**Rewirable car-side plug for electric-car charging cables (Type 2 female connector)**

**Who and why**
- Electricians who make up or repair 32 A charging cables. Today a damaged plug often scraps the whole cable.
- Sold without cable; wired, and later rewired, with ordinary hand tools.
- Drivers use it daily for ten years, often in gloves.

**Must fit**
- IEC 62196-2 type 2 inlet: its block needs a well 51.8 mm across, flat 18.9 mm above centre, 35.5 mm deep; surrounding groove 64.5 mm; five 6 mm and two 3 mm pins.
- Earth connects first, control pilot (CP) last.
- Car's locking bolt: needs 6.5 x 10 mm, from 5 mm behind the rim. It may come from any of four sides.
- Cables from 3 x 2.5 to 5 x 6 mm², 10 to 18 mm over the sheath.
- Cable rating signalled between proximity contact (PP) and earth: 220 ohm for 32 A, 680 ohm for 20 A.

**Targets**
- Within 220 x 80 x 100 mm; under 0.5 kg without cable.
- 32 A, three-phase, 400 V, for hours; terminals at most 50 K above ambient.
- Clearance 5.5 mm, creepage 6.3 mm.
- Plugging force under 100 N.
- Withstands a 750 N pull while locked and a 300 N tug on the cable.
- Survives a 1 m drop. No live part exposed after a 5,000 N wheel rolls over it.
- IP44 when plugged in; -30 to +50 °C.

**Business**
- 30,000 a year.
- Factory cost under €14.
- We make moulded electrical fittings. We have no two-material moulding press, and assembly is by hand at a bench.

---

**A plug that has to open**

The inlet fixes the front of this product. What is left to me is how the contacts sit, how the cable is held, and how an electrician gets at both. Three load cases matter: a person heaving on a locked plug (750 N), a tug on the cable (300 N), and the ground, meaning drops and wheels.

The first choice is the handle. A one-piece handle with a cap at the tail has no long seam to seal. But the terminals sit 50 to 75 mm behind the rim and the tail is near 190 mm, so the electrician would be turning small screws more than 100 mm down a tube. I split the handle lengthwise instead. Five screws open it from end to end, and I accept a seam.

A pistol grip is tempting for the wrist. The head is 68 mm tall around the mating face, and a gloved hand's length of grip below it would pass the 100 mm limit by far. So the grip runs back from the head and bends gently, until the tail points 28° down and the cable leaves towards the ground. It is 39 to 44 mm wide where the hand closes.

The shells take roughly 100 cm³ of material. In aluminium that is about 150 g more than in plastic, which uses up the mass limit, and a metal housing would also need earthing. I take flame-retardant PC-ABS, which is tough when dropped, with 3 mm walls. Five hoop ribs in each shell, 1.6 mm thick and 4 mm high, stiffen them against a wheel. At 30,000 a year injection moulds are plainly right. All wells and bosses therefore lie along one pull, and the seam follows the bend of the grip.

The nose is a separate piece. If the shells carried the mating face, the seam would cut through it. Separate, it can also be glass-filled nylon, which suits warm contacts and the car's bolt better. It has four lock windows, since the bolt may come from any side. The 5 mm of shroud ahead of a window shears on two faces of about 24 mm² each: 750 / 48 = 16 MPa, which is modest for this material. Behind the flange, a groove takes a rib of both shells. The collar behind that rib is 3.8 mm thick and carries the pull; a flattened hub stops the nose turning.

**Seven contacts, one push**

Contacts moulded into the nose would save a piece. But that means loading 210,000 inserts a year by hand, and fixed contacts cannot shift to find the pins. I let them float on O-rings in their bores. A step in the nose holds each one when the plug is pulled out, and a screwed-on retainer backs it when the plug is pushed in.

Crimped contacts need a special tool and cannot be rewired, so each contact ends in a screw terminal. That calls for a solid barrel with real thread, which rolled sheet does not give, so the contacts are turned from bar. Cost decides the metal. The five large ones are free-cutting brass, and a cheap steel band round the fingers adds the spring that brass lacks. Only the two small pilots, which have no band, are phosphor bronze. All are silver plated for daily use.

The large throats are 5.9 mm for a 6 mm pin. I estimate 7 to 8 N on each large finger and 3 to 4 N on each pilot finger. With greased silver at a friction of 0.35, the upper figures give (20 x 8 + 8 x 4) x 0.35 = 67 N for plugging. At the tightest sizes I expect about 90 N. Dry contacts would come too close to the limit, so contact grease is part of the design.

The smallest section is in the fingers under the band, 12.9 mm², so 32 A gives 2.5 A/mm². The order of making comes from the depth of the mouths behind the rim: earth 13.5 mm, PP 14.5, phases and neutral 15.5, CP 19. The coding resistor sits in a tube of the retainer, one lead in the PP terminal and the other wired to a lug screwed to the earth contact.

**Holding any cable from 10 to 18 mm**

A clamp on two screws has 5.6 mm of useful travel, and the range is 8 mm. Two clamps in the box would cost another mould. One clamp with two working faces does it: one way up it closes from 19 to 13.4 mm, turned over from 13.6 to 8 mm. It presses the sheath against three ribs in the lower shell. Two abutments in the upper shell stand behind it, so a tug does not rest on its screws alone.

The rear shell screws stand 30 mm apart with the cable between them. That stops the design at 21 mm cable, which is enough here but rules out thicker sizes later.

At the tail, a rubber grommet has a sleeve with bores of 18, 15, 12 and 9 mm. The installer cuts off the steps that are too small. The lower shell carries the whole end wall, so the grommet sits in an unbroken hole; the price is a slide in that mould.

Without a two-material press I cannot mould a seal onto the seam. A bought 1.5 mm silicone foam cord lies in a groove on each side, and a tongue squeezes it to 1 mm. An O-ring seals the nose, and nylon washers seal the five screws.

**Putting it together**

O-rings, bands and grease go on the contacts. The contacts go into the retainer from the front and the resistor from behind. The terminal screws are started; those of six contacts stand in slots of the retainer, which keeps the contacts from turning, and a flat keys the earth contact. The nose goes over the contacts and takes three screws, then its O-ring and the resistor's lug. The grommet snaps into the lower shell; the foam cords, the nose and the clamp follow, and the upper shell closes with five screws. To wire it, the installer reopens those five, takes off the clamp and lifts the nose out, since the terminal screws of earth, L2 and L3 look down into the lower shell. Screws, O-rings, washers, foam cord and resistors are bought in standard sizes.

**Against the brief**

- Size: met, 197.4 x 72.5 x 89 mm within 220 x 80 x 100 mm.
- Mass: about 120 g of shells, 85 g of nose, 110 g of contacts and 50 g of the rest make some 365 g. Under the limit by estimate; to be weighed.
- Inlet fit and order: met by the sizes. The well is 51.8 mm across and 35.5 mm deep, its flat at 18.9 mm, and the 63 mm shroud enters the 64.5 mm groove. Earth leads the phases by 2 mm and CP trails them by 3.5 mm. To be gauged on samples.
- Locking bolt: missed by up to 0.2 mm. The windows start at 6.5 x 10 mm, but draft narrows them inwards, to about 6.3 x 9.8 mm on the flat side. All four must be enlarged until their narrow ends have the full size.
- Cable range: met for 10 to 18 mm, with at least 2 mm of squeeze available.
- Rating signal: met for both ratings. The plug is sold with 680 ohm fitted, for 20 A. A 220 ohm resistor, with its own lead and lug, lies loose in the box, and the installer exchanges the two for a 32 A cable. A forgotten swap then only slows charging; with 220 ohm fitted, it would put 32 A through a 20 A cable and overheat it.
- Hand tools: met; every joint the electrician opens is a screw, and cores need common ferrules.
- Plugging under 100 N: to be tested. The margin is thin at the tightest sizes and depends on the grease.
- 50 K rise: to be tested. At 0.5 milliohm a contact, three phases lose 3 x 32² x 0.0005 = 1.5 W.
- Clearance and creepage: to be measured with 6 mm² cores fitted. One tight place is where the earth terminal's screws pass the ends of L2 and L3.
- Locked pull and cable tug: to be tested. The windows have margin in shear, but bending across their 6.5 mm width gives more, about 29 MPa, and their 0.3 mm corners raise it; that peak has to be worked out, and the corners rounded further if it is too high. The grip on a smooth sheath is unproven.
- 1 m drop, IP44, the temperature range, handling in gloves and ten years of use: to be tested.
- 5,000 N wheel: missed by estimate. I estimate that 2,500 N on one shell already brings a hoop's edge near yield, and a plug lying on its belly takes the full 5,000 N on each. Taller hoops would take room from the cores. The shells need more hoops of this height, set closer, and a wall thickened outwards if those fall short; both add mass and have to be worked out, then tested. The model that follows doesn't have the added hoops, and it can't be released without them.
- Cost: not costed. Pieces, plating and bench time have to be added up against the €14 before release. Brass with steel bands, one reversible clamp, foam cord and straight-pull moulds for retainer and clamp serve it.

design.py (build123d, millimetres) builds the pieces and their assembly, and ends with product, the parts list, where each made piece names the folder of its shop programs. Its other words: joins: how the copies of a body hold; after: joints that move first; flexible: thin and springy; order: each copy with the way it comes from, and how far; stands: false if it is held, hung or bolted down; yearly: how many are made in a year; spec: the ratings, loads, sizes and flows of such a product; tools: tool points with their payload; harnesses: wires and cables with their ends, holds and runs, cut to length; tolerances: datums, sizes and fits that matter, by piece.

FILE: design.py
"""Rewirable Type 2 female charging connector, 32 A, 230/400 V, IP44."""
import functools
import math

from build123d import *


# Sizes named _AT are depths behind the nose's rim (-z). The flat looks to +y, and the grip drops to -y.
DRAFT, FINE_DRAFT, BLEND, PLAY, LENGTH = 1, 0.5, 0.6, 0.15, 197.4

# Mating face: IEC 62196-2, type 2 female. From the front, flat up, it reads CP PP / N PE L1 / L3 L2; the inlet is its mirror image
WELL_D, WELL_FLAT, WELL_CORNER, WELL_AT = 51.8, 18.9, 3, 35.5
SHROUD_D, SHROUD_FLAT, SHROUD_CORNER, RIM_CHAMFER = 63, 24.5, 9, 1.5
TUBE_AT, LEAD_IN = 8, 0.6
EARTH, CP, PP = (0, 0), (-8, 11.2), (8, 11.2)
POWER = {(16, 0): 60, (8, -13.9): -60, (-8, -13.9): -120, (-16, 0): 120}  # L1, L2, L3, N, and the way their screws look
PILOTS = {CP: 90, PP: 90}
WINDOW_W, WINDOW_L, WINDOW_AT = 6.5, 10, 5  # for the car's locking bolt
WINDOWS = (0, 90, 180, 270)  # it may come from any side

# Back of the nose
FLANGE_AT, FLANGE_T, FLANGE_STEP, HEAD_AT = 34, 2.1, 1, 36.5
HUB_D, HUB_FLAT = 65, 27  # keys the nose in the shells
NECK_AT, NECK_W, NECK_D, NOSE_CORD, SQUEEZE = 38, 3.2, 49, 2, 0.2
RIB_R = NECK_D / 2 + NOSE_CORD * (1 - SQUEEZE)  # the edge of the shells' rib, on the nose's O-ring
RIB_LEAD, RIB_LEAD_L = 0.2, 3.5  # the edge opens toward the seam, so that closing the shells does not nip the ring
COLLAR_W, COLLAR_GAP = 50, 0.4  # the collar fills the shells behind their rib, and bears at its root
SEAT_AT, BACK_AT, RETAINER_T, RETAINER_SCREW_R = 39, 45, 2.5, 20.5
NECK_WALL, POCKET_WALL, CORE_PIN_D, RING_LEAD_ANGLE = 2.2, 1.6, 2.2, 20
SPRUE, SPRUE_ROOM_D, SPRUE_ROOM_H = (0, -9.3), 5, 0.6  # the nose is gated between three pockets, under a dimple in the retainer


class Large:
    """Sockets for the 6 mm pins of IEC 62196-2 and for cores of 2.5 to 6 mm2 in DIN 46228 ferrules, and their rooms.
    The pin lifts each finger by 0.07, against 3 N of its own and 4 N from the spring"""
    pin, tube, room, pocket = 6, 13.8, 10.6, 13
    throat, relief, drill, fingers, finger_l, slit = 5.9, 6.2, 5.5, 7.9, 15.5, 0.8
    land, ring, groove = 10.2, 8, 8.2
    collar, barrel, end_at, sleeve = 12, 10, 61, 14
    wire, wire_l, wire_off = 4.5, 12, 1
    screw, screw_l, screws = 4, 8, (3.5, 9.5)
    tap_drill, drilled, tapped = 3.3, 7, 7


class Small:
    """Sockets for the 3 mm pins of IEC 62196-2 and for cores of 0.5 to 0.75 mm2 in DIN 46228 ferrules, and their rooms.
    The pin lifts each finger by 0.1, against 3 N"""
    pin, tube, room, pocket = 3, 9.3, 6.4, 9
    throat, relief, drill, fingers, finger_l, slit = 2.8, 3.1, 2.75, 4.6, 11.5, 0.5
    land, ring, groove = 6, 4, 4.1
    collar, barrel, end_at, sleeve = 8, 6, 56, 9.5
    wire, wire_l, wire_off = 1.8, 8, 0
    screw, screw_l, screws = 2.5, 5, (4,)
    tap_drill, drilled, tapped = 2.05, 4.1, 3.4


EARTH_AT, PP_AT, POWER_AT, CP_AT = 13.5, 14.5, 15.5, 19  # mouths, in the order in which they make
MOUTH_AT = {EARTH: EARTH_AT, PP: PP_AT, CP: CP_AT, **dict.fromkeys(POWER, POWER_AT)}
BORE_AT, THROAT_L, RAMP_L, DRILL_PAST, MOUTH_GAP = 31.3, 2, 1, 0.5, 0.4
THROAT_BAND = (-0.02, 0.02)  # of the large throats, before plating; all throats get a film of PFPE contact grease at assembly
SOCKET_COLLAR_T, LAND_L, EDGE, SLEEVE_PAST = 2, 5, 0.3, 3
SOCKET_CORD, GROOVE_W, GROOVE_Z = 1.5, 2.15, 2.5
SPIGOT_L = BACK_AT - SEAT_AT - SOCKET_COLLAR_T - 2 * PLAY
SPRING_D, SPRING_T, SPRING_W, SPRING_WRAP, SPRING_BACK = 7.6, 0.25, 5, 320, 4
EARTH_WAY = -90  # its screws look out between the cores of L2 and L3
EARTH_END_AT, LUG_AT, LUG_FLAT, LUG_T, LUG_SCREW, LUG_SCREW_L = 76, 54, 4.2, 0.8, 3, 6
LOCK_WASHER = 3.1, 5.6, 1  # bore, outside and thickness of DIN 7980 M3, pressed flat
LEAD_D, LEAD_IN_L, LEAD_OUT_L, RESISTOR_D, RESISTOR_L, RESISTOR_AT = 0.8, 9, 3, 3.5, 9, 57.5
LEAD_X, HOLDER_D = (LEAD_D - Small.wire) / 2, 6  # its lead lies on the floor of the PP terminal, its body in a tube of the retainer
PP_MOUTH_D, SHUT_OFF, SLOT_PAST = 7, 3, 1

# Handle: (depth, size) along its length; belly, seam and back are drops below the nose's axis
WIDTH = [(HEAD_AT, 72.5), (53, 72.5), (66, 69.5), (78, 57), (90, 45.5), (100, 44), (116, 43), (150, 39), (170, 42), (186, 46), (206, 47)]
BELLY = [(HEAD_AT, 36), (54, 36), (66, 34), (77, 28), (87, 24), (101, 28.5), (114, 33), (132, 36.5), (157, 43), (162, 45.5), (172, 55.5), (184, 61), (206, 70)]
SEAM = [(HEAD_AT, 0), (60, 0), (87, 2.5), (122, 11.5), (160, 25), (188, 38), (206, 48)]
BACK = [(HEAD_AT, -32), (48, -32), (87, -23), (122, -13), (160, -1), (188, 11.5), (206, 20.5)]
BELLY_FULL = [(HEAD_AT, 2), (70, 2), (100, 2.4), (140, 2.5), (165, 3), (206, 3)]  # 2 is an ellipse, more is squarer
BACK_FULL = [(HEAD_AT, 2.4), (100, 2.4), (155, 4), (165, 4), (206, 3)]
UPPER, LOWER = 1, -1
WALL, SEAM_DRAFT, SECTIONS, OVERLAP = 3, 1.5, 35, 0.5
TONGUE_W, TONGUE_H, TONGUE_PLAY = 0.7, 0.7, 0.2
SEAL_D, SEAL_H, SEAL_BEND = 1.5, 1, 1  # the tongue squeezes the seam's foam cord by a third
SEAL_W, SEAL_FLOOR = TONGUE_W + 2 * TONGUE_PLAY, TONGUE_H + SEAL_H
HOOPS_AT, HOOP_T, HOOP_H = (56, 65, 74, 100, 138), 1.6, 4  # ribs round both shells, against crushing
TAIL_AT, TAIL_ANGLE, TAIL_ROUND, CABLE_HOLE_D, CABLE_MOUTH_D = 187.5, 28, 4.5, 26, 28
END_WALL = 4  # the lower shell carries all of it, and the upper butts on it
STOP_X, STOP_Y, STOP_L = 6, 16, 3  # two stops in the upper shell keep the grommet's flange against the end wall

# Screws: (x, depth, diameter of the well at its floor)
WELLS = [(-30, 47, 6.5), (30, 47, 6.5), (0, 121.5, 7.8), (-15, 168.5, 6.3), (15, 168.5, 6.3)]
SCREW_D, SCREW_HEAD, SCREW_L, SHORT_SCREW_L, PILOT_D, CLEAR_D = 2.9, 5.5, 19, 9.5, 2.4, 3.3
BOSS_D, BOSS_PROUD, WELL_FLOOR, WELL_WALL, RIB_T = 5.8, 2, 5, 1.5, 1.6
SEALING_WASHER = 2.4, 6, 0.5  # bore, outside and thickness; the screw's thread keeps it captive
TIP_ROOM, REACH = 0.7, 40  # room under a screw's tip; a length that passes any wall
PILOT_DEPTHS = (16, 16, 22, 20, 20)  # cored down to the wall

# Cables of 10 to 21, which covers 3 x 2.5 to 5 x 6 mm2; no thicker one passes between the rear wells. All lie straight
# on one floor, which runs from the grommet's bore over the cradle. The clamp is drawn screwed right down, and opens by 5.6
# with 2 d of full thread still in. Its arch squeezes cables of 16 to 21 by 2 or more, and its back, turned over, the thinner ones
CABLE_D, ARCH_GAP, BACK_GAP = 21, 13.4, 8  # the gaps lie between cradle and tooth, square to the cable
CLAMP_AT, CLAMP_PITCH, CLAMP_PROUD, CLAMP_ROOM = 160, 26.5, 1.4, 15.5
CLAMP_L, CLAMP_W, CLAMP_H, CLAMP_CORNER, CLAMP_EAR, CLAMP_BRIDGE = 32.5, 8, 12, 2.5, 4.5, 19
CLAMP_BACK_D, CLAMP_CORE_W, CLAMP_CORE_Z, TOOTH_H, TOOTH_W, TOOTH_PITCH = 60, 2.6, 5.2, 0.8, 1.8, 5.8
CRADLES_AT, CRADLE_SUNK, BRACE_T = (150, 154, 158), 5, 2.4
GROMMET_BORE, GROMMET_SUNK = 24, 0.5
GROMMET_T, GROMMET_SQUEEZE, FLANGE_SQUEEZE = 3, 0.3, 0.6  # its flange seals on both shells all round
# Each step of its sleeve seals cables 1 to 4 over its bore; the installer cuts off the smaller ones, anywhere along that step
STEP_BORES, STEP_L, STEP_T, STEP_RISE = (18, 15, 12, 9), 3.5, 1.2, 0.5


def along(curve, at):
    """The size at a depth, on a smooth curve that never overshoots its points."""
    rates = [(b[1] - a[1]) / (b[0] - a[0]) for a, b in zip(curve, curve[1:])]
    slopes = [rates[0], *(2 * p * q / (p + q) if p * q > 0 else 0 for p, q in zip(rates, rates[1:])), rates[-1]]
    k = sum(point[0] <= at for point in curve[1:-1])
    (start, a), (end, b) = curve[k:k + 2]
    t = (at - start) / (end - start)
    return a + (b - a) * t * t * (3 - 2 * t) + (end - start) * t * (1 - t) * ((1 - t) * slopes[k] - t * slopes[k + 1])


def slope(curve, at):
    return (along(curve, at + 2) - along(curve, at - 2)) / 4


def seam_y(at):
    return -along(SEAM, at)


def half_width(at, inset):
    return along(WIDTH, at) / 2 - inset * math.hypot(1, slope(WIDTH, at) / 2)


def stations(first, last):
    return [first + (last - first) * k / SECTIONS for k in range(SECTIONS + 1)]


def depth(at):
    return Plane.XY.offset(-at)


def screw_plane(x, at, drop):
    """Square to a shell screw, so far below the seam, looking to the belly."""
    return Plane((x, seam_y(at) - drop, -at), x_dir=(1, 0, 0), z_dir=(0, -1, 0))


TAIL = Plane((0, seam_y(TAIL_AT), -TAIL_AT), x_dir=(1, 0, 0), z_dir=Vector(0, 0, 1).rotate(Axis.X, -TAIL_ANGLE))
FLANGE_PLANE = TAIL.offset(END_WALL + GROMMET_T / 2)
CABLE_FLOOR = TAIL.shift_origin(TAIL.from_local_coords((0, -GROMMET_BORE / 2)))
CLAMP_SEAT = screw_plane(0, CLAMP_AT, -CLAMP_PROUD).reverse()
CLAMP_SCREWS = (-CLAMP_PITCH / 2, CLAMP_PITCH / 2)
RETAINER_SCREWS = PolarLocations(RETAINER_SCREW_R, 3, 90, rotate=False).locations
ROOMS = [(Large, [EARTH, *POWER]), (Small, list(PILOTS))]


def arch(at, side, inset=0, past=0):
    """Half the handle's outline at a depth. Its feet stand so far past the seam."""
    crest, full = (BACK, BACK_FULL) if side == UPPER else (BELLY, BELLY_FULL)
    half, foot, power = half_width(at, inset), seam_y(at) - side * past, along(full, at)
    high = -along(crest, at) - side * inset * math.hypot(1, slope(crest, at)) - foot
    lean = math.tan(math.radians(SEAM_DRAFT)) * abs(high)
    points = []
    for k in range(13):
        c, s = math.cos(k * math.pi / 12), abs(math.sin(k * math.pi / 12))
        r = (abs(c) ** power + s ** power) ** (-1 / power)
        points.append(Vector((half - lean * r * s * (1 - r * s)) * r * c, foot + high * r * s, -at))
    ways = [Vector(-lean, way * high).normalized() * (points[1] - points[0]).length for way in (1, -1)]
    return Edge.make_spline(points, ways, parameters=list(range(13)), scale=False)


@functools.cache
def half_body(side, inset=0, past=0):
    """One solid half of the handle, or of the room inside it."""
    arches = [arch(at, side, inset, past) for at in stations(HEAD_AT - past, WIDTH[-1][0])]
    return Solid.make_loft([Wire([a, Edge.make_line(a @ 1, a @ 0)]) for a in arches])


@functools.cache
def seam_strip(width, top, floor, inset):
    """Tongue, groove or seal, between two depths under the seam: from the nose's O-ring out along the rib,
    down each side, and at the grommet's flange in to so far from the skin."""
    run = stations(NECK_AT + NECK_W / 2 + SEAL_BEND, -FLANGE_PLANE.from_local_coords((0, -SEAL_H)).Z - SEAL_BEND)
    with BuildPart() as p:
        with BuildSketch(Plane(Vector(), x_dir=(1, 0, 0), z_dir=(0, 1, 0))):
            with BuildLine():
                heads, tails = [], []
                for out in (width / 2, -width / 2):
                    flank = Spline([(half_width(at, WALL / 2 - out), at) for at in run], tangents=[(0, 1), (0, 1)])
                    heads.append(JernArc(flank @ 0, (0, -1), SEAL_BEND + out, -90) @ 1)
                    tails.append(JernArc(flank @ 1, (0, 1), SEAL_BEND + out, 90) @ 1)
                for (a, b), x in ((heads, RIB_R - PLAY), (tails, half_width(run[-1], inset))):
                    Polyline(a, (x, a.Y), (x, b.Y), b)
            make_face()
        extrude(amount=2 * REACH, both=True)
        with BuildSketch(Plane.YZ):
            with BuildLine():
                a, b = (Spline([(seam_y(at) - deep * math.hypot(1, slope(SEAM, at)), -at) for at in stations(HEAD_AT, TAIL_AT)]) for deep in (top, floor))
                Line(a @ 0, b @ 0)
                Line(a @ 1, b @ 1)
            make_face()
        extrude(amount=REACH, mode=Mode.INTERSECT)
        mirror(about=Plane.YZ)
    return p.part


def flatted(d, flat, corner=SHROUD_CORNER):
    with BuildSketch() as outline:
        Circle(d / 2)
        split(bisect_by=Plane.XZ.offset(-flat))
        fillet(outline.vertices().group_by(Axis.Y)[-1], corner)
    return outline.sketch


def head_outline(inset):
    return Face(Wire([Pos(0, 0, HEAD_AT) * arch(HEAD_AT, side, inset) for side in (UPPER, LOWER)]))


def edges_at(part, at):
    return part.edges().filter_by(Plane.XY).filter_by_position(Axis.Z, -at - 0.01, -at + 0.01)


def drafted(plane, d, length, draft=DRAFT):
    """A round boss or core pin of diameter d on the plane, narrowing along its length."""
    plane = plane if length > 0 else plane.reverse()
    return Solid.make_cone(d / 2, d / 2 - abs(length) * math.tan(math.radians(draft)), abs(length), plane)


def nose_well():
    """The room for the inlet's block; its floor has the standard's size."""
    with BuildPart() as p:
        with BuildSketch(Plane.XY.rotated((0, 180, 0))):
            add(flatted(WELL_D, WELL_FLAT, WELL_CORNER))
            offset(amount=WELL_AT * math.tan(math.radians(FINE_DRAFT)))
        extrude(amount=WELL_AT, taper=FINE_DRAFT)
    return p.part


def nose_coring():
    """What is cored out between the pockets and screw bosses: wide lands with round corners, small ones by a pin."""
    with BuildSketch() as lands:
        Circle(NECK_D / 2 - NECK_WALL)
        for size, places in ROOMS:
            with Locations(*places):
                Circle(size.pocket / 2 + POCKET_WALL, mode=Mode.SUBTRACT)
        with Locations(*RETAINER_SCREWS):
            Circle(BOSS_D / 2, mode=Mode.SUBTRACT)
    with BuildSketch() as coring:
        for land in lands.faces():
            if land.area > (2 * CORE_PIN_D) ** 2:
                add(offset(offset(land, -CORE_PIN_D / 3, mode=Mode.PRIVATE), CORE_PIN_D / 3, mode=Mode.PRIVATE))
            elif land.area > CORE_PIN_D ** 2 and not land.is_inside(SPRUE):
                with Locations(land.center()):
                    Circle(CORE_PIN_D / 2)
    return coring.sketch


def make_nose():
    with BuildPart() as groove:
        with BuildSketch(Plane.XZ):
            with Locations((0, -NECK_AT - NECK_W / 2)):
                Rectangle(2 * HUB_D, NECK_W)
        extrude(amount=HUB_D, both=True, taper=-FINE_DRAFT)
        Cylinder(NECK_D / 2, 2 * BACK_AT, mode=Mode.SUBTRACT)
    with BuildPart() as p:
        # shroud, flange and lock windows
        with BuildSketch(depth(FLANGE_AT)):
            add(flatted(SHROUD_D, SHROUD_FLAT))
        extrude(amount=FLANGE_AT, taper=FINE_DRAFT)
        chamfer(p.edges().group_by(Axis.Z)[-1], RIM_CHAMFER)
        with BuildSketch(depth(FLANGE_AT)):
            add(head_outline(FLANGE_STEP))
        extrude(amount=-FLANGE_T)
        fillet(edges_at(p, FLANGE_AT), BLEND)
        for turn in WINDOWS:
            with BuildSketch(Plane.XZ.rotated((0, 0, turn)).offset(SHROUD_D / 2)):
                with Locations((0, -WINDOW_AT - WINDOW_L / 2)):
                    RectangleRounded(WINDOW_W, WINDOW_L, EDGE)
            extrude(amount=WELL_FLAT - SHROUD_D / 2, taper=FINE_DRAFT, mode=Mode.SUBTRACT)
        add(nose_well(), mode=Mode.SUBTRACT)
        chamfer(p.faces().sort_by(Axis.Z)[-1].inner_wires()[0].edges(), LEAD_IN)
        # hub and collar, with the groove for the seal and the shells' rib between them
        with BuildSketch(depth(FLANGE_AT + FLANGE_T)):
            add(flatted(HUB_D, HUB_FLAT))
        extrude(amount=FLANGE_AT + FLANGE_T - NECK_AT - NECK_W / 2)
        for at, ease in ((NECK_AT + NECK_W / 2, 0), (BACK_AT, PLAY)):
            with BuildSketch(depth(at)):
                add(head_outline(WALL + COLLAR_GAP + ease))
                Rectangle(COLLAR_W - 2 * ease, 2 * HUB_D, mode=Mode.INTERSECT)
        loft()
        add(groove.part, mode=Mode.SUBTRACT)
        with BuildSketch(depth(BACK_AT)):
            add(nose_coring())
        extrude(amount=BACK_AT - NECK_AT, taper=DRAFT, mode=Mode.SUBTRACT)
        # tubes, with a room for each socket, a lead-in for its O-ring and a pocket for its collar
        for size, places in ROOMS:
            with BuildPart(mode=Mode.PRIVATE) as tube:
                add(drafted(depth(WELL_AT), size.tube, WELL_AT - TUBE_AT, FINE_DRAFT))
                add(drafted(depth(TUBE_AT), size.pin + LEAD_IN, TUBE_AT - CP_AT, FINE_DRAFT), mode=Mode.SUBTRACT)
                chamfer(tube.edges().group_by(Axis.Z)[-1], LEAD_IN)
            for at in places:
                with Locations(at):
                    add(tube.part)
                    add(drafted(depth(SEAT_AT), size.room, SEAT_AT - MOUTH_AT[at] + MOUTH_GAP, FINE_DRAFT), mode=Mode.SUBTRACT)
                    add(drafted(depth(SEAT_AT), size.room + LEAD_IN, 2 * LEAD_IN, RING_LEAD_ANGLE), mode=Mode.SUBTRACT)
                    add(drafted(depth(BACK_AT), size.pocket, BACK_AT - SEAT_AT), mode=Mode.SUBTRACT)
        fillet(edges_at(p, WELL_AT), BLEND)
        with Locations(*RETAINER_SCREWS):
            add(drafted(depth(BACK_AT), PILOT_D, SHORT_SCREW_L - RETAINER_T + TIP_ROOM), mode=Mode.SUBTRACT)
    return p.part


def pp_bore():
    """The retainer's bore for the PP socket. It ends at the resistor's holder, and leans along the slot, where cavity and core shut."""
    floor = RESISTOR_AT - BACK_AT
    return drafted(depth(floor), Small.barrel, floor + SPIGOT_L, -SHUT_OFF) & drafted(depth(-SPIGOT_L), PP_MOUTH_D, -floor - SPIGOT_L, FINE_DRAFT)


def make_retainer():
    """Its origin is the middle of the face that bears on the nose."""
    with BuildPart() as p:
        with BuildSketch():
            Circle(NECK_D / 2)
            with Locations(*RETAINER_SCREWS):
                Circle(CLEAR_D / 2, mode=Mode.SUBTRACT)
        extrude(amount=-RETAINER_T)
        with Locations(SPRUE):
            Hole(SPRUE_ROOM_D / 2, SPRUE_ROOM_H)
        # spigots back the sockets' collars and lengthen the creepage between them
        for size, places in ROOMS:
            with Locations(*places):
                add(drafted(Plane.XY, size.pocket - 2 * PLAY, SPIGOT_L))
        for size, places in ((Large, POWER), (Small, PILOTS)):
            end = size.end_at + SLEEVE_PAST - BACK_AT
            for at, way in places.items():
                # a sleeve, slotted for the terminal screws
                with BuildPart(mode=Mode.PRIVATE) as sleeve:
                    add(drafted(depth(RETAINER_T), size.sleeve, RETAINER_T - end))
                    with BuildSketch(depth(end)), Locations((LEAD_X + HOLDER_D / 2 + PLAY if at == PP else 0, 0)):
                        Rectangle(size.sleeve, size.screw + 6 * PLAY, align=(Align.MIN, Align.CENTER))
                    extrude(amount=SLEEVE_PAST + size.screws[-1] + size.screw / 2 + SLOT_PAST, taper=DRAFT, mode=Mode.SUBTRACT)
                with Locations(Pos(*at) * Rot(Z=way)):
                    add(sleeve.part)
                    if at == PP:  # it runs on as the resistor's holder
                        floor, mouth = RESISTOR_AT - BACK_AT, RESISTOR_AT + RESISTOR_L - BACK_AT
                        add(Pos(LEAD_X) * drafted(depth(end), HOLDER_D, end - mouth, FINE_DRAFT))
                        add(Pos(LEAD_X) * drafted(depth(floor), RESISTOR_D + PLAY, -RESISTOR_L, -FINE_DRAFT), mode=Mode.SUBTRACT)
                        add(pp_bore(), mode=Mode.SUBTRACT)
                    else:
                        add(drafted(depth(-SPIGOT_L), size.barrel + 2 * PLAY, -SPIGOT_L - end, -DRAFT), mode=Mode.SUBTRACT)
        # the earth socket is keyed by its flat
        with BuildSketch(depth(RETAINER_T)):
            add(flatted(Large.barrel + 4 * PLAY, LUG_FLAT + 2 * PLAY, EDGE))
        extrude(amount=RETAINER_T + SPIGOT_L, taper=DRAFT, mode=Mode.SUBTRACT)
    return p.part


def web(plane, length, width, height, draft=DRAFT):
    """A drafted rib that grows from the plane to a shell's wall."""
    return Solid.extrude_taper(Face.make_rect(length, width, plane), plane.z_dir * height, -draft)


def hoop(at, side):
    """A rib round the inside of a shell."""
    edge, foot = arch(at, side, WALL + HOOP_H, WALL), screw_plane(0, at, side)
    with BuildPart() as p:
        add(web(foot if side == LOWER else foot.reverse(), 2 * REACH, HOOP_T, REACH, FINE_DRAFT))
        extrude(Face(Wire([edge, Edge.make_line(edge @ 1, edge @ 0)])), HOOP_T, both=True, mode=Mode.SUBTRACT)
    return p.part


def round_tail(half):
    with BuildPart() as p:
        add(half)
        split(bisect_by=TAIL.offset(-OVERLAP))
        fillet(p.faces().filter_by(TAIL)[0].edges().sort_by(SortBy.LENGTH)[-1], TAIL_ROUND)
        split(bisect_by=TAIL)
    return p.part


def shell(side, inside):
    """A half shell with its hoops and its seat for the nose; inside holds its bosses and ribs."""
    def leaning(at, way):
        return depth(at).rotated((way * side * FINE_DRAFT, 0, 0))

    with BuildPart() as room:
        add(half_body(side, WALL, OVERLAP))
        split(bisect_by=TAIL.offset(END_WALL))
        split(bisect_by=leaning(NECK_AT + NECK_W - PLAY, -1), keep=Keep.BOTTOM)
        add([inside, *(hoop(at, side) for at in HOOPS_AT)], mode=Mode.SUBTRACT)
    with BuildPart() as p:
        add(round_tail(half_body(side)))
        split(bisect_by=leaning(HEAD_AT, -1), keep=Keep.BOTTOM)
        if side == UPPER:
            split(bisect_by=TAIL.offset(END_WALL + PLAY))
        else:  # the end wall's upper half
            add(round_tail(half_body(UPPER, PLAY, OVERLAP)).split(TAIL.offset(END_WALL), Keep.BOTTOM))
        add(room.part, mode=Mode.SUBTRACT)
        if side == UPPER:
            add(seam_strip(TONGUE_W, -OVERLAP, TONGUE_H, WALL - PLAY))
        # seat for the nose's hub, and the rib's edge, which squeezes the O-ring
        with BuildSketch(leaning(NECK_AT + PLAY, 1)):
            add(flatted(HUB_D + 2 * PLAY, HUB_FLAT + PLAY))
        extrude(amount=WALL, mode=Mode.SUBTRACT)
        with BuildSketch(depth(HEAD_AT)):
            Circle(RIB_R)
            lead = [(RIB_R - EDGE, side * RIB_LEAD_L), (RIB_R + 2 * RIB_LEAD + EDGE, -side * RIB_LEAD_L)]
            Polygon(*[*lead, *((-x, y) for x, y in lead[::-1])][::-side], align=None)
        extrude(amount=HEAD_AT - NECK_AT - NECK_W - OVERLAP, mode=Mode.SUBTRACT)
    return p.part


def make_upper_shell():
    tops = [screw_plane(x, at, BOSS_PROUD) for x, at, _ in WELLS]
    with BuildPart() as bosses:
        # two abutments on the rear bosses take the cable's pull off the clamp's screws; their feet slope, to lead past its ears
        face_at, boss_at = CLAMP_AT + CLAMP_W / 2 + PLAY, WELLS[-1][1]
        for x in CLAMP_SCREWS:
            add(web(screw_plane(x, (face_at + boss_at) / 2, -1).reverse(), BRACE_T, boss_at - face_at, REACH, FINE_DRAFT))
        split(bisect_by=Plane((0, CLAMP_SEAT.origin.Y, -face_at), z_dir=(0, 1, -2)))
        for top in tops:
            add(drafted(top, BOSS_D, -REACH, -DRAFT))
            if top.origin.X:  # tied to the wall beside it
                add(Pos(math.copysign(BOSS_D / 2, top.origin.X)) * web(top.reverse(), BOSS_D, 2 * RIB_T, REACH))
        for x in (-STOP_X, STOP_X):
            add(web(Plane(TAIL.from_local_coords((x, STOP_Y, END_WALL + GROMMET_T)), x_dir=(1, 0, 0), z_dir=(0, 1, 0)), RIB_T, 2 * STOP_L, REACH))
        split(bisect_by=TAIL.offset(END_WALL + GROMMET_T + PLAY))
    with BuildPart() as p:
        add(shell(UPPER, bosses.part))
        # the wall is eased for the clamp's ears and screw heads, as they stand on the thickest cable
        with BuildSketch(CLAMP_SEAT):
            RectangleRounded(CLAMP_L + 2 * EDGE + 2 * PLAY, CLAMP_W, CLAMP_CORNER)
        extrude(amount=CLAMP_ROOM, taper=FINE_DRAFT, mode=Mode.SUBTRACT)
        # spigots that set the shells to each other, and pilot holes
        add([drafted(top, BOSS_D, -2 * BOSS_PROUD, -DRAFT) for top in tops])
        add([drafted(top, PILOT_D, -deep, FINE_DRAFT) for top, deep in zip(tops, PILOT_DEPTHS)], mode=Mode.SUBTRACT)
    return p.part


def cable_hole(over=0):
    """The hole in the end wall, in the tail's frame. It flares outward, most at its top, to hold the grommet and free the mould's slide"""
    rise = END_WALL * math.tan(math.radians(TAIL_ANGLE + 2 * DRAFT)) - (CABLE_MOUTH_D - CABLE_HOLE_D) / 2
    return Solid.make_loft([Wire.make_circle(d / 2 + over, Plane(at)) for d, at in ((CABLE_MOUTH_D, (0, rise, 0)), (CABLE_HOLE_D, (0, 0, END_WALL)))])


def make_lower_shell():
    clamp_bosses = [screw_plane(x, CLAMP_AT, -CLAMP_PROUD) for x in CLAMP_SCREWS]
    with BuildPart() as inside:
        # the cradle: ribs that face the clamp's tooth across the cable, on a spine
        add([web(screw_plane(0, at, CRADLE_SUNK), 2 * REACH, RIB_T, REACH, FINE_DRAFT) for at in CRADLES_AT])
        add(web(screw_plane(0, CRADLES_AT[1], GROMMET_BORE / 2), RIB_T, CRADLES_AT[-1] - CRADLES_AT[0], REACH))
        # the clamp's bosses, tied to the wall and braced on the rear wells
        for top, (x, at, _) in zip(clamp_bosses, WELLS[-2:]):
            add(drafted(top, BOSS_D, REACH, -DRAFT))
            add(Pos(0, 0, (CLAMP_AT - at) / 2) * web(top, BRACE_T, at - CLAMP_AT, REACH))
            add(Pos(math.copysign(BOSS_D / 2, x)) * web(top, BOSS_D, 2 * RIB_T, REACH, FINE_DRAFT))
        # the wells' walls; the front pair is tied to the rib that holds the nose
        add([drafted(screw_plane(x, at, -WELL_FLOOR), d + 2 * WELL_WALL, REACH, -FINE_DRAFT) for x, at, d in WELLS])
        add([web(screw_plane(x, NECK_AT + NECK_W + 1, -1), 2 * RIB_T, WELL_FLOOR, REACH) for x, _, _ in WELLS[:2]])
    with BuildPart() as p:
        add(shell(LOWER, inside.part))
        add([drafted(top, BOSS_D, 2 * BOSS_PROUD, -DRAFT) for top in clamp_bosses])
        add(seam_strip(SEAL_W, -OVERLAP, SEAL_FLOOR, WALL + OVERLAP), mode=Mode.SUBTRACT)
        # the cable's way, in line from the hole in the end wall through the cradle
        add(TAIL * cable_hole(), mode=Mode.SUBTRACT)
        with BuildSketch(CABLE_FLOOR):
            Circle(CABLE_D / 2 + PLAY, align=(Align.CENTER, Align.MIN))
        extrude(amount=TAIL_AT - HOOPS_AT[-1], mode=Mode.SUBTRACT)
        holes = [drafted(top, PILOT_D, SCREW_L - CLAMP_EAR + TIP_ROOM, FINE_DRAFT) for top in clamp_bosses]
        for x, at, d in WELLS:
            joint = screw_plane(x, at, BOSS_PROUD)
            holes += [drafted(joint.offset(WELL_FLOOR), d, REACH, -DRAFT), drafted(joint, CLEAR_D, WELL_FLOOR),
                      drafted(joint, BOSS_D + 3 * PLAY, -2 * BOSS_PROUD, -DRAFT)]
        add(holes, mode=Mode.SUBTRACT)
        fillet([edge for mouth in p.faces().sort_by(SortBy.AREA)[-1].inner_wires() for edge in mouth.edges()], EDGE)
    return p.part


def jaw(d, gap, teeth=(0,)):
    """The room under a hollow of the clamp, whose teeth stand so far over the cable's floor."""
    seat, root = CABLE_FLOOR.to_local_coords(CLAMP_SEAT.origin), d + 2 * TOOTH_H
    tooth = [(root, -TOOTH_W / 2 - TOOTH_H), (d, -TOOTH_W / 2), (d, TOOTH_W / 2), (root, TOOTH_W / 2 + TOOTH_H)]
    room = turned([(0, -CLAMP_H), (root, -CLAMP_H), *((size, at + z) for at in teeth for size, z in tooth), (root, CLAMP_H), (0, CLAMP_H)])
    middle = Pos(0, gap - d / 2, seat.Z + (gap - seat.Y) * math.tan(math.radians(TAIL_ANGLE)))
    return CLAMP_SEAT.location.inverse() * CABLE_FLOOR.location * middle * room


def make_cable_clamp():
    """Its origin lies between its feet; the cable runs along y, and both hollows slope with it."""
    with BuildPart() as p:
        with BuildSketch():
            RectangleRounded(CLAMP_L, CLAMP_W, CLAMP_CORNER)
        extrude(amount=CLAMP_H, taper=DRAFT)
        with BuildSketch(Plane.XZ) as side:
            Rectangle(CLAMP_L + 2, CLAMP_EAR, align=(Align.CENTER, Align.MIN))
            with Locations((0, CLAMP_EAR)):
                Trapezoid(CLAMP_BRIDGE, CLAMP_H - CLAMP_EAR, 80, align=(Align.CENTER, Align.MIN))
            fillet(side.vertices().group_by(Axis.Y)[1].sort_by(Axis.X)[1:3], BLEND)
        extrude(amount=CLAMP_W, both=True, mode=Mode.INTERSECT)
        add(jaw(CABLE_D, ARCH_GAP), mode=Mode.SUBTRACT)
        # the back, cored out between its two teeth
        add(Pos(0, 0, CLAMP_EAR) * Rot(X=180) * jaw(CLAMP_BACK_D, BACK_GAP, (-TOOTH_PITCH / 2, TOOTH_PITCH / 2)), mode=Mode.SUBTRACT)
        with BuildSketch(Plane.XY.offset(CLAMP_CORE_Z)):
            Rectangle(CLAMP_L, CLAMP_CORE_W)
        extrude(amount=CLAMP_H, taper=-DRAFT, mode=Mode.SUBTRACT)
        with GridLocations(CLAMP_PITCH, 0, 2, 1):
            add(drafted(Plane.XY, CLEAR_D, CLAMP_EAR), mode=Mode.SUBTRACT)
    return p.part


def turned(points):
    """A solid of revolution about z from (diameter, z) points."""
    with BuildPart() as p:
        with BuildSketch(Plane.XZ):
            with BuildLine():
                Polyline([(d / 2, z) for d, z in points], close=True)
            make_face()
        revolve()
    return p.part


def grommet_step(k, wall=0):
    """A step of the grommet's sleeve, or of its bore. The steps lie off centre, close to the cable's floor."""
    y, end = (STEP_BORES[k] - GROMMET_BORE) / 2 + (k + 1) * STEP_RISE, GROMMET_T + (k + 1) * STEP_L
    shoulder = STEP_T - wall if k + 1 < len(STEP_BORES) else 0
    return Solid.make_cylinder(STEP_BORES[k] / 2 + wall, end - shoulder, Plane((0, y, END_WALL)))


def make_grommet():
    """Its origin is the middle of the tail's end face."""
    rims = [half_body(side, WALL - FLANGE_SQUEEZE).split(FLANGE_PLANE).faces().filter_by(TAIL)[0].edges().sort_by(SortBy.LENGTH)[-1] for side in (UPPER, LOWER)]
    rim = [FLANGE_PLANE.to_local_coords(edge @ ((k + 0.5) / 12)) for edge in rims for k in range(12)]
    with BuildPart() as p:
        with BuildSketch(Plane.XY.offset(END_WALL)):
            with BuildLine():
                Spline(sorted(((v.X, v.Y) for v in rim), key=lambda v: math.atan2(v[1], v[0])), periodic=True)
            make_face()
        extrude(amount=GROMMET_T)
        add(cable_hole(GROMMET_SQUEEZE))
        split(bisect_by=Plane.XY.offset(GROMMET_SUNK))
        add([grommet_step(k, STEP_T) for k in range(len(STEP_BORES))])
        add([grommet_step(k) for k in range(len(STEP_BORES))], mode=Mode.SUBTRACT)
        Cylinder(GROMMET_BORE / 2, 2 * (END_WALL + GROMMET_T - STEP_T), mode=Mode.SUBTRACT)
    return p.part


def socket_front(size, mouth_at):
    """(diameter, z) from a socket's mouth to its collar, whose front face is z = 0."""
    mouth = SEAT_AT - mouth_at
    return [(size.fingers - 2 * EDGE, mouth), (size.fingers, mouth - 2 * EDGE), (size.fingers, LAND_L + 2),
            (size.land, LAND_L), (size.land, 0), (size.collar, 0)]


def socket_back(size, end_at):
    """(diameter, z) from a socket's wire end to its collar."""
    end = SEAT_AT - end_at
    return [(size.barrel - 2 * EDGE, end), (size.barrel, end + EDGE), (size.barrel, -SOCKET_COLLAR_T), (size.collar, -SOCKET_COLLAR_T)]


def socket_bore(size, mouth_at):
    """(diameter, z) from the mouth inward: only the throat touches the pin."""
    mouth, floor = SEAT_AT - mouth_at, SEAT_AT - BORE_AT
    ramp = RAMP_L if size is Large else 0
    return [(size.throat + 2 * EDGE, mouth), (size.throat, mouth - EDGE), (size.throat, mouth - THROAT_L),
            (size.relief, mouth - THROAT_L - ramp), (size.relief, floor), (size.drill, floor)]


def socket_grooves(size, mouth_at):
    """(diameter, middle, width) of the grooves for the O-ring and the spring."""
    spring = [(SPRING_D, SEAT_AT - mouth_at - SPRING_BACK, SPRING_W + 2 * PLAY)] if size is Large else []
    return [(size.groove, GROOVE_Z, GROOVE_W), *spring]


def drill_point(d):
    return d / 2 / math.tan(math.radians(59))


def drill_hole(d, length):
    return turned([(0, 0), (d, 0), (d, length), (0, length + drill_point(d))])


def socket(size, mouth_at, end_at):
    end, drilled = SEAT_AT - end_at, SEAT_AT - BORE_AT - DRILL_PAST
    with BuildPart() as p:
        add(turned([(0, end), *socket_back(size, end_at), *socket_front(size, mouth_at)[::-1], *socket_bore(size, mouth_at),
                    (size.drill, drilled), (0, drilled - drill_point(size.drill))]))
        for d, z, w in socket_grooves(size, mouth_at):
            with BuildSketch(Plane.XY.offset(z)):
                Circle(size.collar / 2)
                Circle(d / 2, mode=Mode.SUBTRACT)
            extrude(amount=w / 2, both=True, mode=Mode.SUBTRACT)
        # two slits make four fingers
        with BuildSketch(depth(mouth_at + size.finger_l - SEAT_AT)):
            Rectangle(size.collar, size.slit)
            Rectangle(size.slit, size.collar)
        extrude(amount=size.finger_l, mode=Mode.SUBTRACT)
        # the large wire bore lies off the axis, which leaves a long thread for the screws
        with Locations((-size.wire_off, 0, end)):
            add([drill_hole(size.wire, size.wire_l), drafted(Plane.XY, size.wire + 2 * EDGE, 2 * EDGE, 45)], mode=Mode.SUBTRACT)
        # the small screw's thread ends above the wire bore's floor, so it cannot shear the core in the tap drill's dimple
        with Locations(*[Pos(size.barrel / 2, 0, end + z) * Rot(Y=-90) for z in size.screws]):
            add(drill_hole(size.tap_drill, size.drilled), mode=Mode.SUBTRACT)
            Cylinder(size.screw / 2, 2 * size.tapped, mode=Mode.SUBTRACT)
    return p.part


def make_power_socket():
    return socket(Large, POWER_AT, Large.end_at)


def make_earth_socket():
    with BuildPart() as p:
        add(socket(Large, EARTH_AT, EARTH_END_AT))
        # flat and tapped hole for the resistor's lug
        with BuildSketch(depth(SOCKET_COLLAR_T)):
            with Locations((-LUG_FLAT, 0)):
                Rectangle(Large.barrel, Large.barrel, align=(Align.MAX, Align.CENTER))
        extrude(amount=-EARTH_END_AT, mode=Mode.SUBTRACT)
        with Locations(Plane.YZ * Pos(0, SEAT_AT - LUG_AT)):
            Hole(LUG_SCREW / 2)
    return p.part


def make_pp_socket():
    return socket(Small, PP_AT, Small.end_at)


def make_cp_socket():
    return socket(Small, CP_AT, Small.end_at)


def make_contact_spring():
    with BuildPart() as p:
        with BuildSketch(Plane.XZ):
            with Locations(((SPRING_D + SPRING_T) / 2, 0)):
                Rectangle(SPRING_T, SPRING_W)
        revolve(revolution_arc=SPRING_WRAP)
    return p.part


def make_o_ring(bore, cord):
    with BuildPart() as p:
        Torus((bore + cord) / 2, cord / 2)
    return p.part


def make_seam_seal(hand):
    # Round cord, cut 1 long so that its ends press on the nose's O-ring and the grommet. It is drawn square, as its groove shapes it
    with BuildPart() as p:
        add(seam_strip(SEAL_W, SEAL_FLOOR - SEAL_D, SEAL_FLOOR, WALL - FLANGE_SQUEEZE / 2))
        split(bisect_by=Plane.YZ, keep=hand)
        Cylinder(RIB_R, 2 * BACK_AT, mode=Mode.SUBTRACT)
    return p.part


def make_washer(bore, outside, thickness):
    with BuildPart() as p:
        with BuildSketch():
            Circle(outside / 2)
            Circle(bore / 2, mode=Mode.SUBTRACT)
        extrude(amount=thickness)
    return p.part


def make_lock_washer():
    _, outside, thickness = LOCK_WASHER
    with BuildPart() as p:
        add(make_washer(*LOCK_WASHER))
        with Locations(Pos(outside / 2, 0, thickness / 2) * Rot(X=30)):
            Box(outside / 2, 0.2, 4 * thickness, mode=Mode.SUBTRACT)
    return p.part


def make_pan_screw(d, length, head, tip, point):
    with BuildPart() as p:
        add(turned([(0, -length), (tip, -length), (d, point - length), (d, 0), (head, 0), (head, 1.4), (3.6, 2.4), (0, 2.4)]))
        with BuildSketch(Plane.XY.offset(2.4)):
            Rectangle(d, 0.7)
            Rectangle(0.7, d)
        extrude(amount=-1.3, mode=Mode.SUBTRACT)
    return p.part


def make_terminal_screw(size):
    d, length = size.screw, size.screw_l
    with BuildPart() as p:
        Cylinder(d / 2, length, align=(Align.CENTER, Align.CENTER, Align.MAX))
        chamfer(p.edges().sort_by(Axis.Z)[0], d / 8)
        with BuildSketch():
            RegularPolygon(d / 4, 6, major_radius=False)
        extrude(amount=-0.4 * d, mode=Mode.SUBTRACT)
    return p.part


def make_resistor():
    with BuildPart() as p:
        Cylinder(RESISTOR_D / 2, RESISTOR_L, align=(Align.CENTER, Align.CENTER, Align.MAX))
        fillet(p.edges().filter_by(GeomType.CIRCLE), LEAD_D)
        with BuildSketch(Plane.XY.offset(LEAD_IN_L)):
            Circle(LEAD_D / 2)
        extrude(amount=-LEAD_IN_L - RESISTOR_L - LEAD_OUT_L)
    return p.part


RIM = Pos(0, 0, LENGTH)
SEATS = {at: RIM * Pos(*at, -SEAT_AT) * Rot(Z=way) for at, way in {**POWER, EARTH: EARTH_WAY, **PILOTS}.items()}
RESISTOR = SEATS[PP] * Pos(LEAD_X, 0, SEAT_AT - RESISTOR_AT)
LUG = RIM * Pos(0, LUG_FLAT, -LUG_AT) * Rot(X=-90)
FLOORS = [RIM * screw_plane(x, at, BOSS_PROUD + WELL_FLOOR).location for x, at, _ in WELLS]


def terminal_screws(at, size, end_at, tip=None):
    """Where a socket's screws stand: backed off to the edge of the wire bore, unless the tip is given."""
    tip = size.wire / 2 - size.wire_off if tip is None else tip
    return [SEATS[at] * Pos(tip + size.screw_l, 0, SEAT_AT - end_at + z) * Rot(Y=90) for z in size.screws]


POWER_SCREWS = [s for at in POWER for s in terminal_screws(at, Large, Large.end_at)] + terminal_screws(EARTH, Large, EARTH_END_AT)
PILOT_SCREWS = terminal_screws(CP, Small, Small.end_at) + terminal_screws(PP, Small, Small.end_at, LEAD_X + LEAD_D / 2)

if __name__ == "__main__":
    power_socket, spring = make_power_socket(), make_contact_spring()
    power_ring, pilot_ring = make_o_ring(Large.ring, SOCKET_CORD), make_o_ring(Small.ring, SOCKET_CORD)
    power_screw, pilot_screw = make_terminal_screw(Large), make_terminal_screw(Small)
    screw, short_screw = (make_pan_screw(SCREW_D, length, SCREW_HEAD, 0.6, 2.3) for length in (SCREW_L, SHORT_SCREW_L))
    sealing_washer = make_washer(*SEALING_WASHER)
    assembly = Compound(children=[
        RIM * make_upper_shell(),  # Upper shell-1
        RIM * make_lower_shell(),  # Lower shell-1
        RIM * make_nose(),  # Nose-1
        RIM * Pos(0, 0, -BACK_AT) * make_retainer(),  # Retainer-1
        *[SEATS[at] * power_socket for at in POWER],  # Power socket
        SEATS[EARTH] * make_earth_socket(),  # Earth socket-1
        SEATS[CP] * make_cp_socket(),  # CP socket-1
        SEATS[PP] * make_pp_socket(),  # PP socket-1
        *[SEATS[at] * Pos(0, 0, SEAT_AT - POWER_AT - SPRING_BACK) * spring for at in POWER],  # Contact spring
        SEATS[EARTH] * Pos(0, 0, SEAT_AT - EARTH_AT - SPRING_BACK) * spring,  # Contact spring-5
        *[SEATS[at] * Pos(0, 0, GROOVE_Z) * power_ring for at in (*POWER, EARTH)],  # Power O-ring
        *[SEATS[at] * Pos(0, 0, GROOVE_Z) * pilot_ring for at in PILOTS],  # Pilot O-ring
        RIM * Pos(0, 0, -NECK_AT - NECK_W / 2) * make_o_ring(NECK_D, NOSE_CORD),  # Nose O-ring-1
        *[place * power_screw for place in POWER_SCREWS],  # Terminal screw
        *[place * pilot_screw for place in PILOT_SCREWS],  # Pilot terminal screw
        RESISTOR * make_resistor(),  # Coding resistor-1
        LUG * Pos(0, 0, LUG_T) * make_lock_washer(),  # Lock washer-1
        LUG * Pos(0, 0, LUG_T + LOCK_WASHER[2]) * make_pan_screw(LUG_SCREW, LUG_SCREW_L, 5.6, 2.3, 0.4),  # Lug screw-1
        *[RIM * place * Pos(0, 0, -BACK_AT - RETAINER_T) * Rot(X=180) * short_screw for place in RETAINER_SCREWS],  # Retainer screw
        RIM * TAIL.location * make_grommet(),  # Grommet-1
        RIM * CLAMP_SEAT.location * make_cable_clamp(),  # Cable clamp-1
        *[RIM * CLAMP_SEAT.location * Pos(x, 0, CLAMP_EAR) * screw for x in CLAMP_SCREWS],  # Clamp screw
        RIM * make_seam_seal(Keep.BOTTOM),  # Left seam seal-1
        RIM * make_seam_seal(Keep.TOP),  # Right seam seal-1
        *[floor * sealing_washer for floor in FLOORS],  # Sealing washer
        *[floor * Pos(0, 0, SEALING_WASHER[2]) * screw for floor in FLOORS],  # Shell screw
    ])


def copies(name, count):
    return [f"{name}-{k + 1}" for k in range(count)]


def put(names, way, travel):
    return {"put": names, "from": list(way), "travel": travel}


FRONT, BEHIND, ABOVE, BELOW = (0, 0, 1), (0, 0, -1), (0, 1, 0), (0, -1, 0)
SOCKETS = [*copies("Power socket", 4), "Earth socket-1", "CP socket-1", "PP socket-1"]
RINGS = copies("Power O-ring", 5) + copies("Pilot O-ring", 2)
SCREWED = zip(copies("Terminal screw", 10) + copies("Pilot terminal screw", 2), POWER_SCREWS + PILOT_SCREWS)

product = {
    "name": "Type 2 female charging connector",
    "yearly": 30000,
    "stands": False,
    "pieces": {
        "Upper shell": {"folder": "upper_shell", "material": "PC-ABS V0", "finish": "black plastic"},
        "Lower shell": {"folder": "lower_shell", "material": "PC-ABS V0", "finish": "black plastic"},
        "Nose": {"folder": "nose", "material": "PA6-GF30 V0", "finish": "black plastic"},
        "Retainer": {"folder": "retainer", "material": "PA6-GF30 V0", "finish": "black plastic"},
        "Cable clamp": {"folder": "cable_clamp", "material": "PA6-GF30 V0", "finish": "black plastic"},
        "Grommet": {"folder": "grommet", "material": "rubber EPDM", "finish": "black rubber"},
        "Power socket": {"folder": "power_socket", "material": "brass C360", "finish": "silver"},
        "Earth socket": {"folder": "earth_socket", "material": "brass C360", "finish": "silver"},
        "CP socket": {"folder": "cp_socket", "material": "phosphor bronze", "finish": "silver"},
        "PP socket": {"folder": "pp_socket", "material": "phosphor bronze", "finish": "silver"},
        "Contact spring": {"folder": "contact_spring", "material": "stainless spring steel 301", "finish": "stainless steel", "flexible": True},
        "Power O-ring": {"bought": f"ORING {Large.ring}x{SOCKET_CORD}", "material": "silicone"},
        "Pilot O-ring": {"bought": f"ORING {Small.ring}x{SOCKET_CORD}", "material": "silicone"},
        "Nose O-ring": {"bought": f"ORING {NECK_D}x{NOSE_CORD}", "material": "silicone"},
        **dict.fromkeys(("Left seam seal", "Right seam seal"), {
            "bought": f"closed-cell silicone foam cord {SEAL_D}, cut to length", "material": "silicone foam", "finish": "black rubber", "grams": 0.2}),
        "Sealing washer": {"bought": "nylon retaining washer for 3 mm screws, 2.4 x 6 x 0.5", "material": "PA6", "finish": "black plastic", "grams": 0.01},
        "Lock washer": {"bought": "spring lock washer M3, DIN 7980, square section, 3.1 x 5.6 x 1", "material": "zinc steel", "finish": "zinc steel", "grams": 0.1},
        "Terminal screw": {"bought": f"ISO4026 M{Large.screw}x{Large.screw_l}", "finish": "zinc steel"},
        "Pilot terminal screw": {"bought": f"ISO4026 M{Small.screw}x{Small.screw_l}", "finish": "zinc steel"},
        "Lug screw": {"bought": f"ISO7045 M{LUG_SCREW}x{LUG_SCREW_L}"},
        "Retainer screw": {"bought": f"TAPPING {SCREW_D}x{SHORT_SCREW_L}"},
        "Clamp screw": {"bought": f"TAPPING {SCREW_D}x{SCREW_L}"},
        "Shell screw": {"bought": f"TAPPING {SCREW_D}x{SCREW_L}", "material": "stainless steel 304", "finish": "blackened steel"},
        # Coded for 20 A, so that a forgotten swap only slows charging. The loose one in the box, 220 ohm for 32 A cables, is left out
        "Coding resistor": {"bought": "metal film resistor 680 ohm 1 W 1%", "finish": "blue paint", "grams": 0.5},
    },
    "joins": [["Grommet-1", "Lower shell-1", "snap"], *([spring, name, "snap"] for spring, name in zip(copies("Contact spring", 5), SOCKETS))],
    "tolerances": {name: {"features": [{"at": (0, 0, SEAT_AT - at - THROAT_L / 2), "d": Large.throat, "size": THROAT_BAND}]}
                   for name, at in (("Power socket", POWER_AT), ("Earth socket", EARTH_AT))},
    # It is put together as sold, without cable. The installer opens it, threads the cable through the grommet,
    # crimps a ferrule on each core, wires earth first, and screws the clamp onto the sheath
    "order": [
        {"group": "insert", "steps": [
            {"put": ["Retainer-1"]},
            # each socket is turned by its fingers until its screws, started through the slot, keep its angle
            *[step for k, name in enumerate(SOCKETS) for step in (
                {"group": name.lower(), "steps": [{"put": [name]}, put([RINGS[k]], FRONT, 30), *([put([f"Contact spring-{k + 1}"], FRONT, 10)] if k < 5 else [])]},
                put(["@" + name.lower()], FRONT, 65))],
            put(["Coding resistor-1"], BEHIND, 30),
            *[put([name], place.z_axis.direction, 30) for name, place in SCREWED],
            put(["Nose-1"], FRONT, 40),
            put(copies("Retainer screw", 3), BEHIND, 40),
            put(["Nose O-ring-1"], BEHIND, 45),
            put(["Lock washer-1"], ABOVE, 30),
            put(["Lug screw-1"], ABOVE, 30)]},
        {"put": ["Lower shell-1"]},
        {"put": ["Grommet-1"], "path": [TAIL.z_dir * END_WALL, TAIL.y_dir * 45]},
        put(["Left seam seal-1", "Right seam seal-1"], ABOVE, 30),
        put(["@insert"], ABOVE, 50),
        put(["Cable clamp-1"], ABOVE, 20),
        put(copies("Clamp screw", 2), ABOVE, 30),
        put(["Upper shell-1"], ABOVE, 50),
        *[step for name, washer in zip(copies("Shell screw", 5), copies("Sealing washer", 5)) for step in (
            {"group": name.lower(), "steps": [{"put": [washer]}, put([name], BELOW, 25)]}, put(["@" + name.lower()], BELOW, 45))],
    ],
    "harnesses": [{
        "name": "Coding lead", "after": "Lug screw-1",
        "ends": {"resistor": {"on": "Coding resistor-1", "by": "solder", "at": (RESISTOR * Pos(0, 0, -RESISTOR_L - LEAD_OUT_L)).position, "out": BEHIND},
                 "earth": {"on": "Earth socket-1", "by": f"ring M{LUG_SCREW}", "at": LUG.position, "out": BEHIND, "row": ABOVE}},
        "runs": [{"via": ["resistor", 43, "earth"], "cover": "shrink"}],
        "wires": [["PE", "resistor.1", "earth.1", "0.25 mm2 green-yellow", 0.05]],
    }],
    # Breaker, residual-current device and contactor are in the charging station: 6 kA holds behind them, and IP44 when plugged in
    "spec": {"volts": 400, "amps": 32, "hz": 50, "ka": 6, "ip": 44, "watts_lost": 1.5, "celsius": [-30, 50], "use": "held, outdoor", "drop_mm": 1000,
             "size": [LENGTH, WIDTH[0][1], 89], "mates": [["Nose-1", "type 2 female", (0, 0, LENGTH - TUBE_AT), FRONT]],
             "loads": [{"on": "Nose-1", "newtons": 750, "way": FRONT}, {"on": "Earth socket-1", "newtons": 100, "way": BEHIND},
                       {"on": "Cable clamp-1", "newtons": 300, "way": -TAIL.z_dir}],  # a pull against the car's lock, plugging, a tug on the cable
             "swap": {"pull": BEHIND, "grip": "Lower shell-1", "live": False, "tools": False}},
}
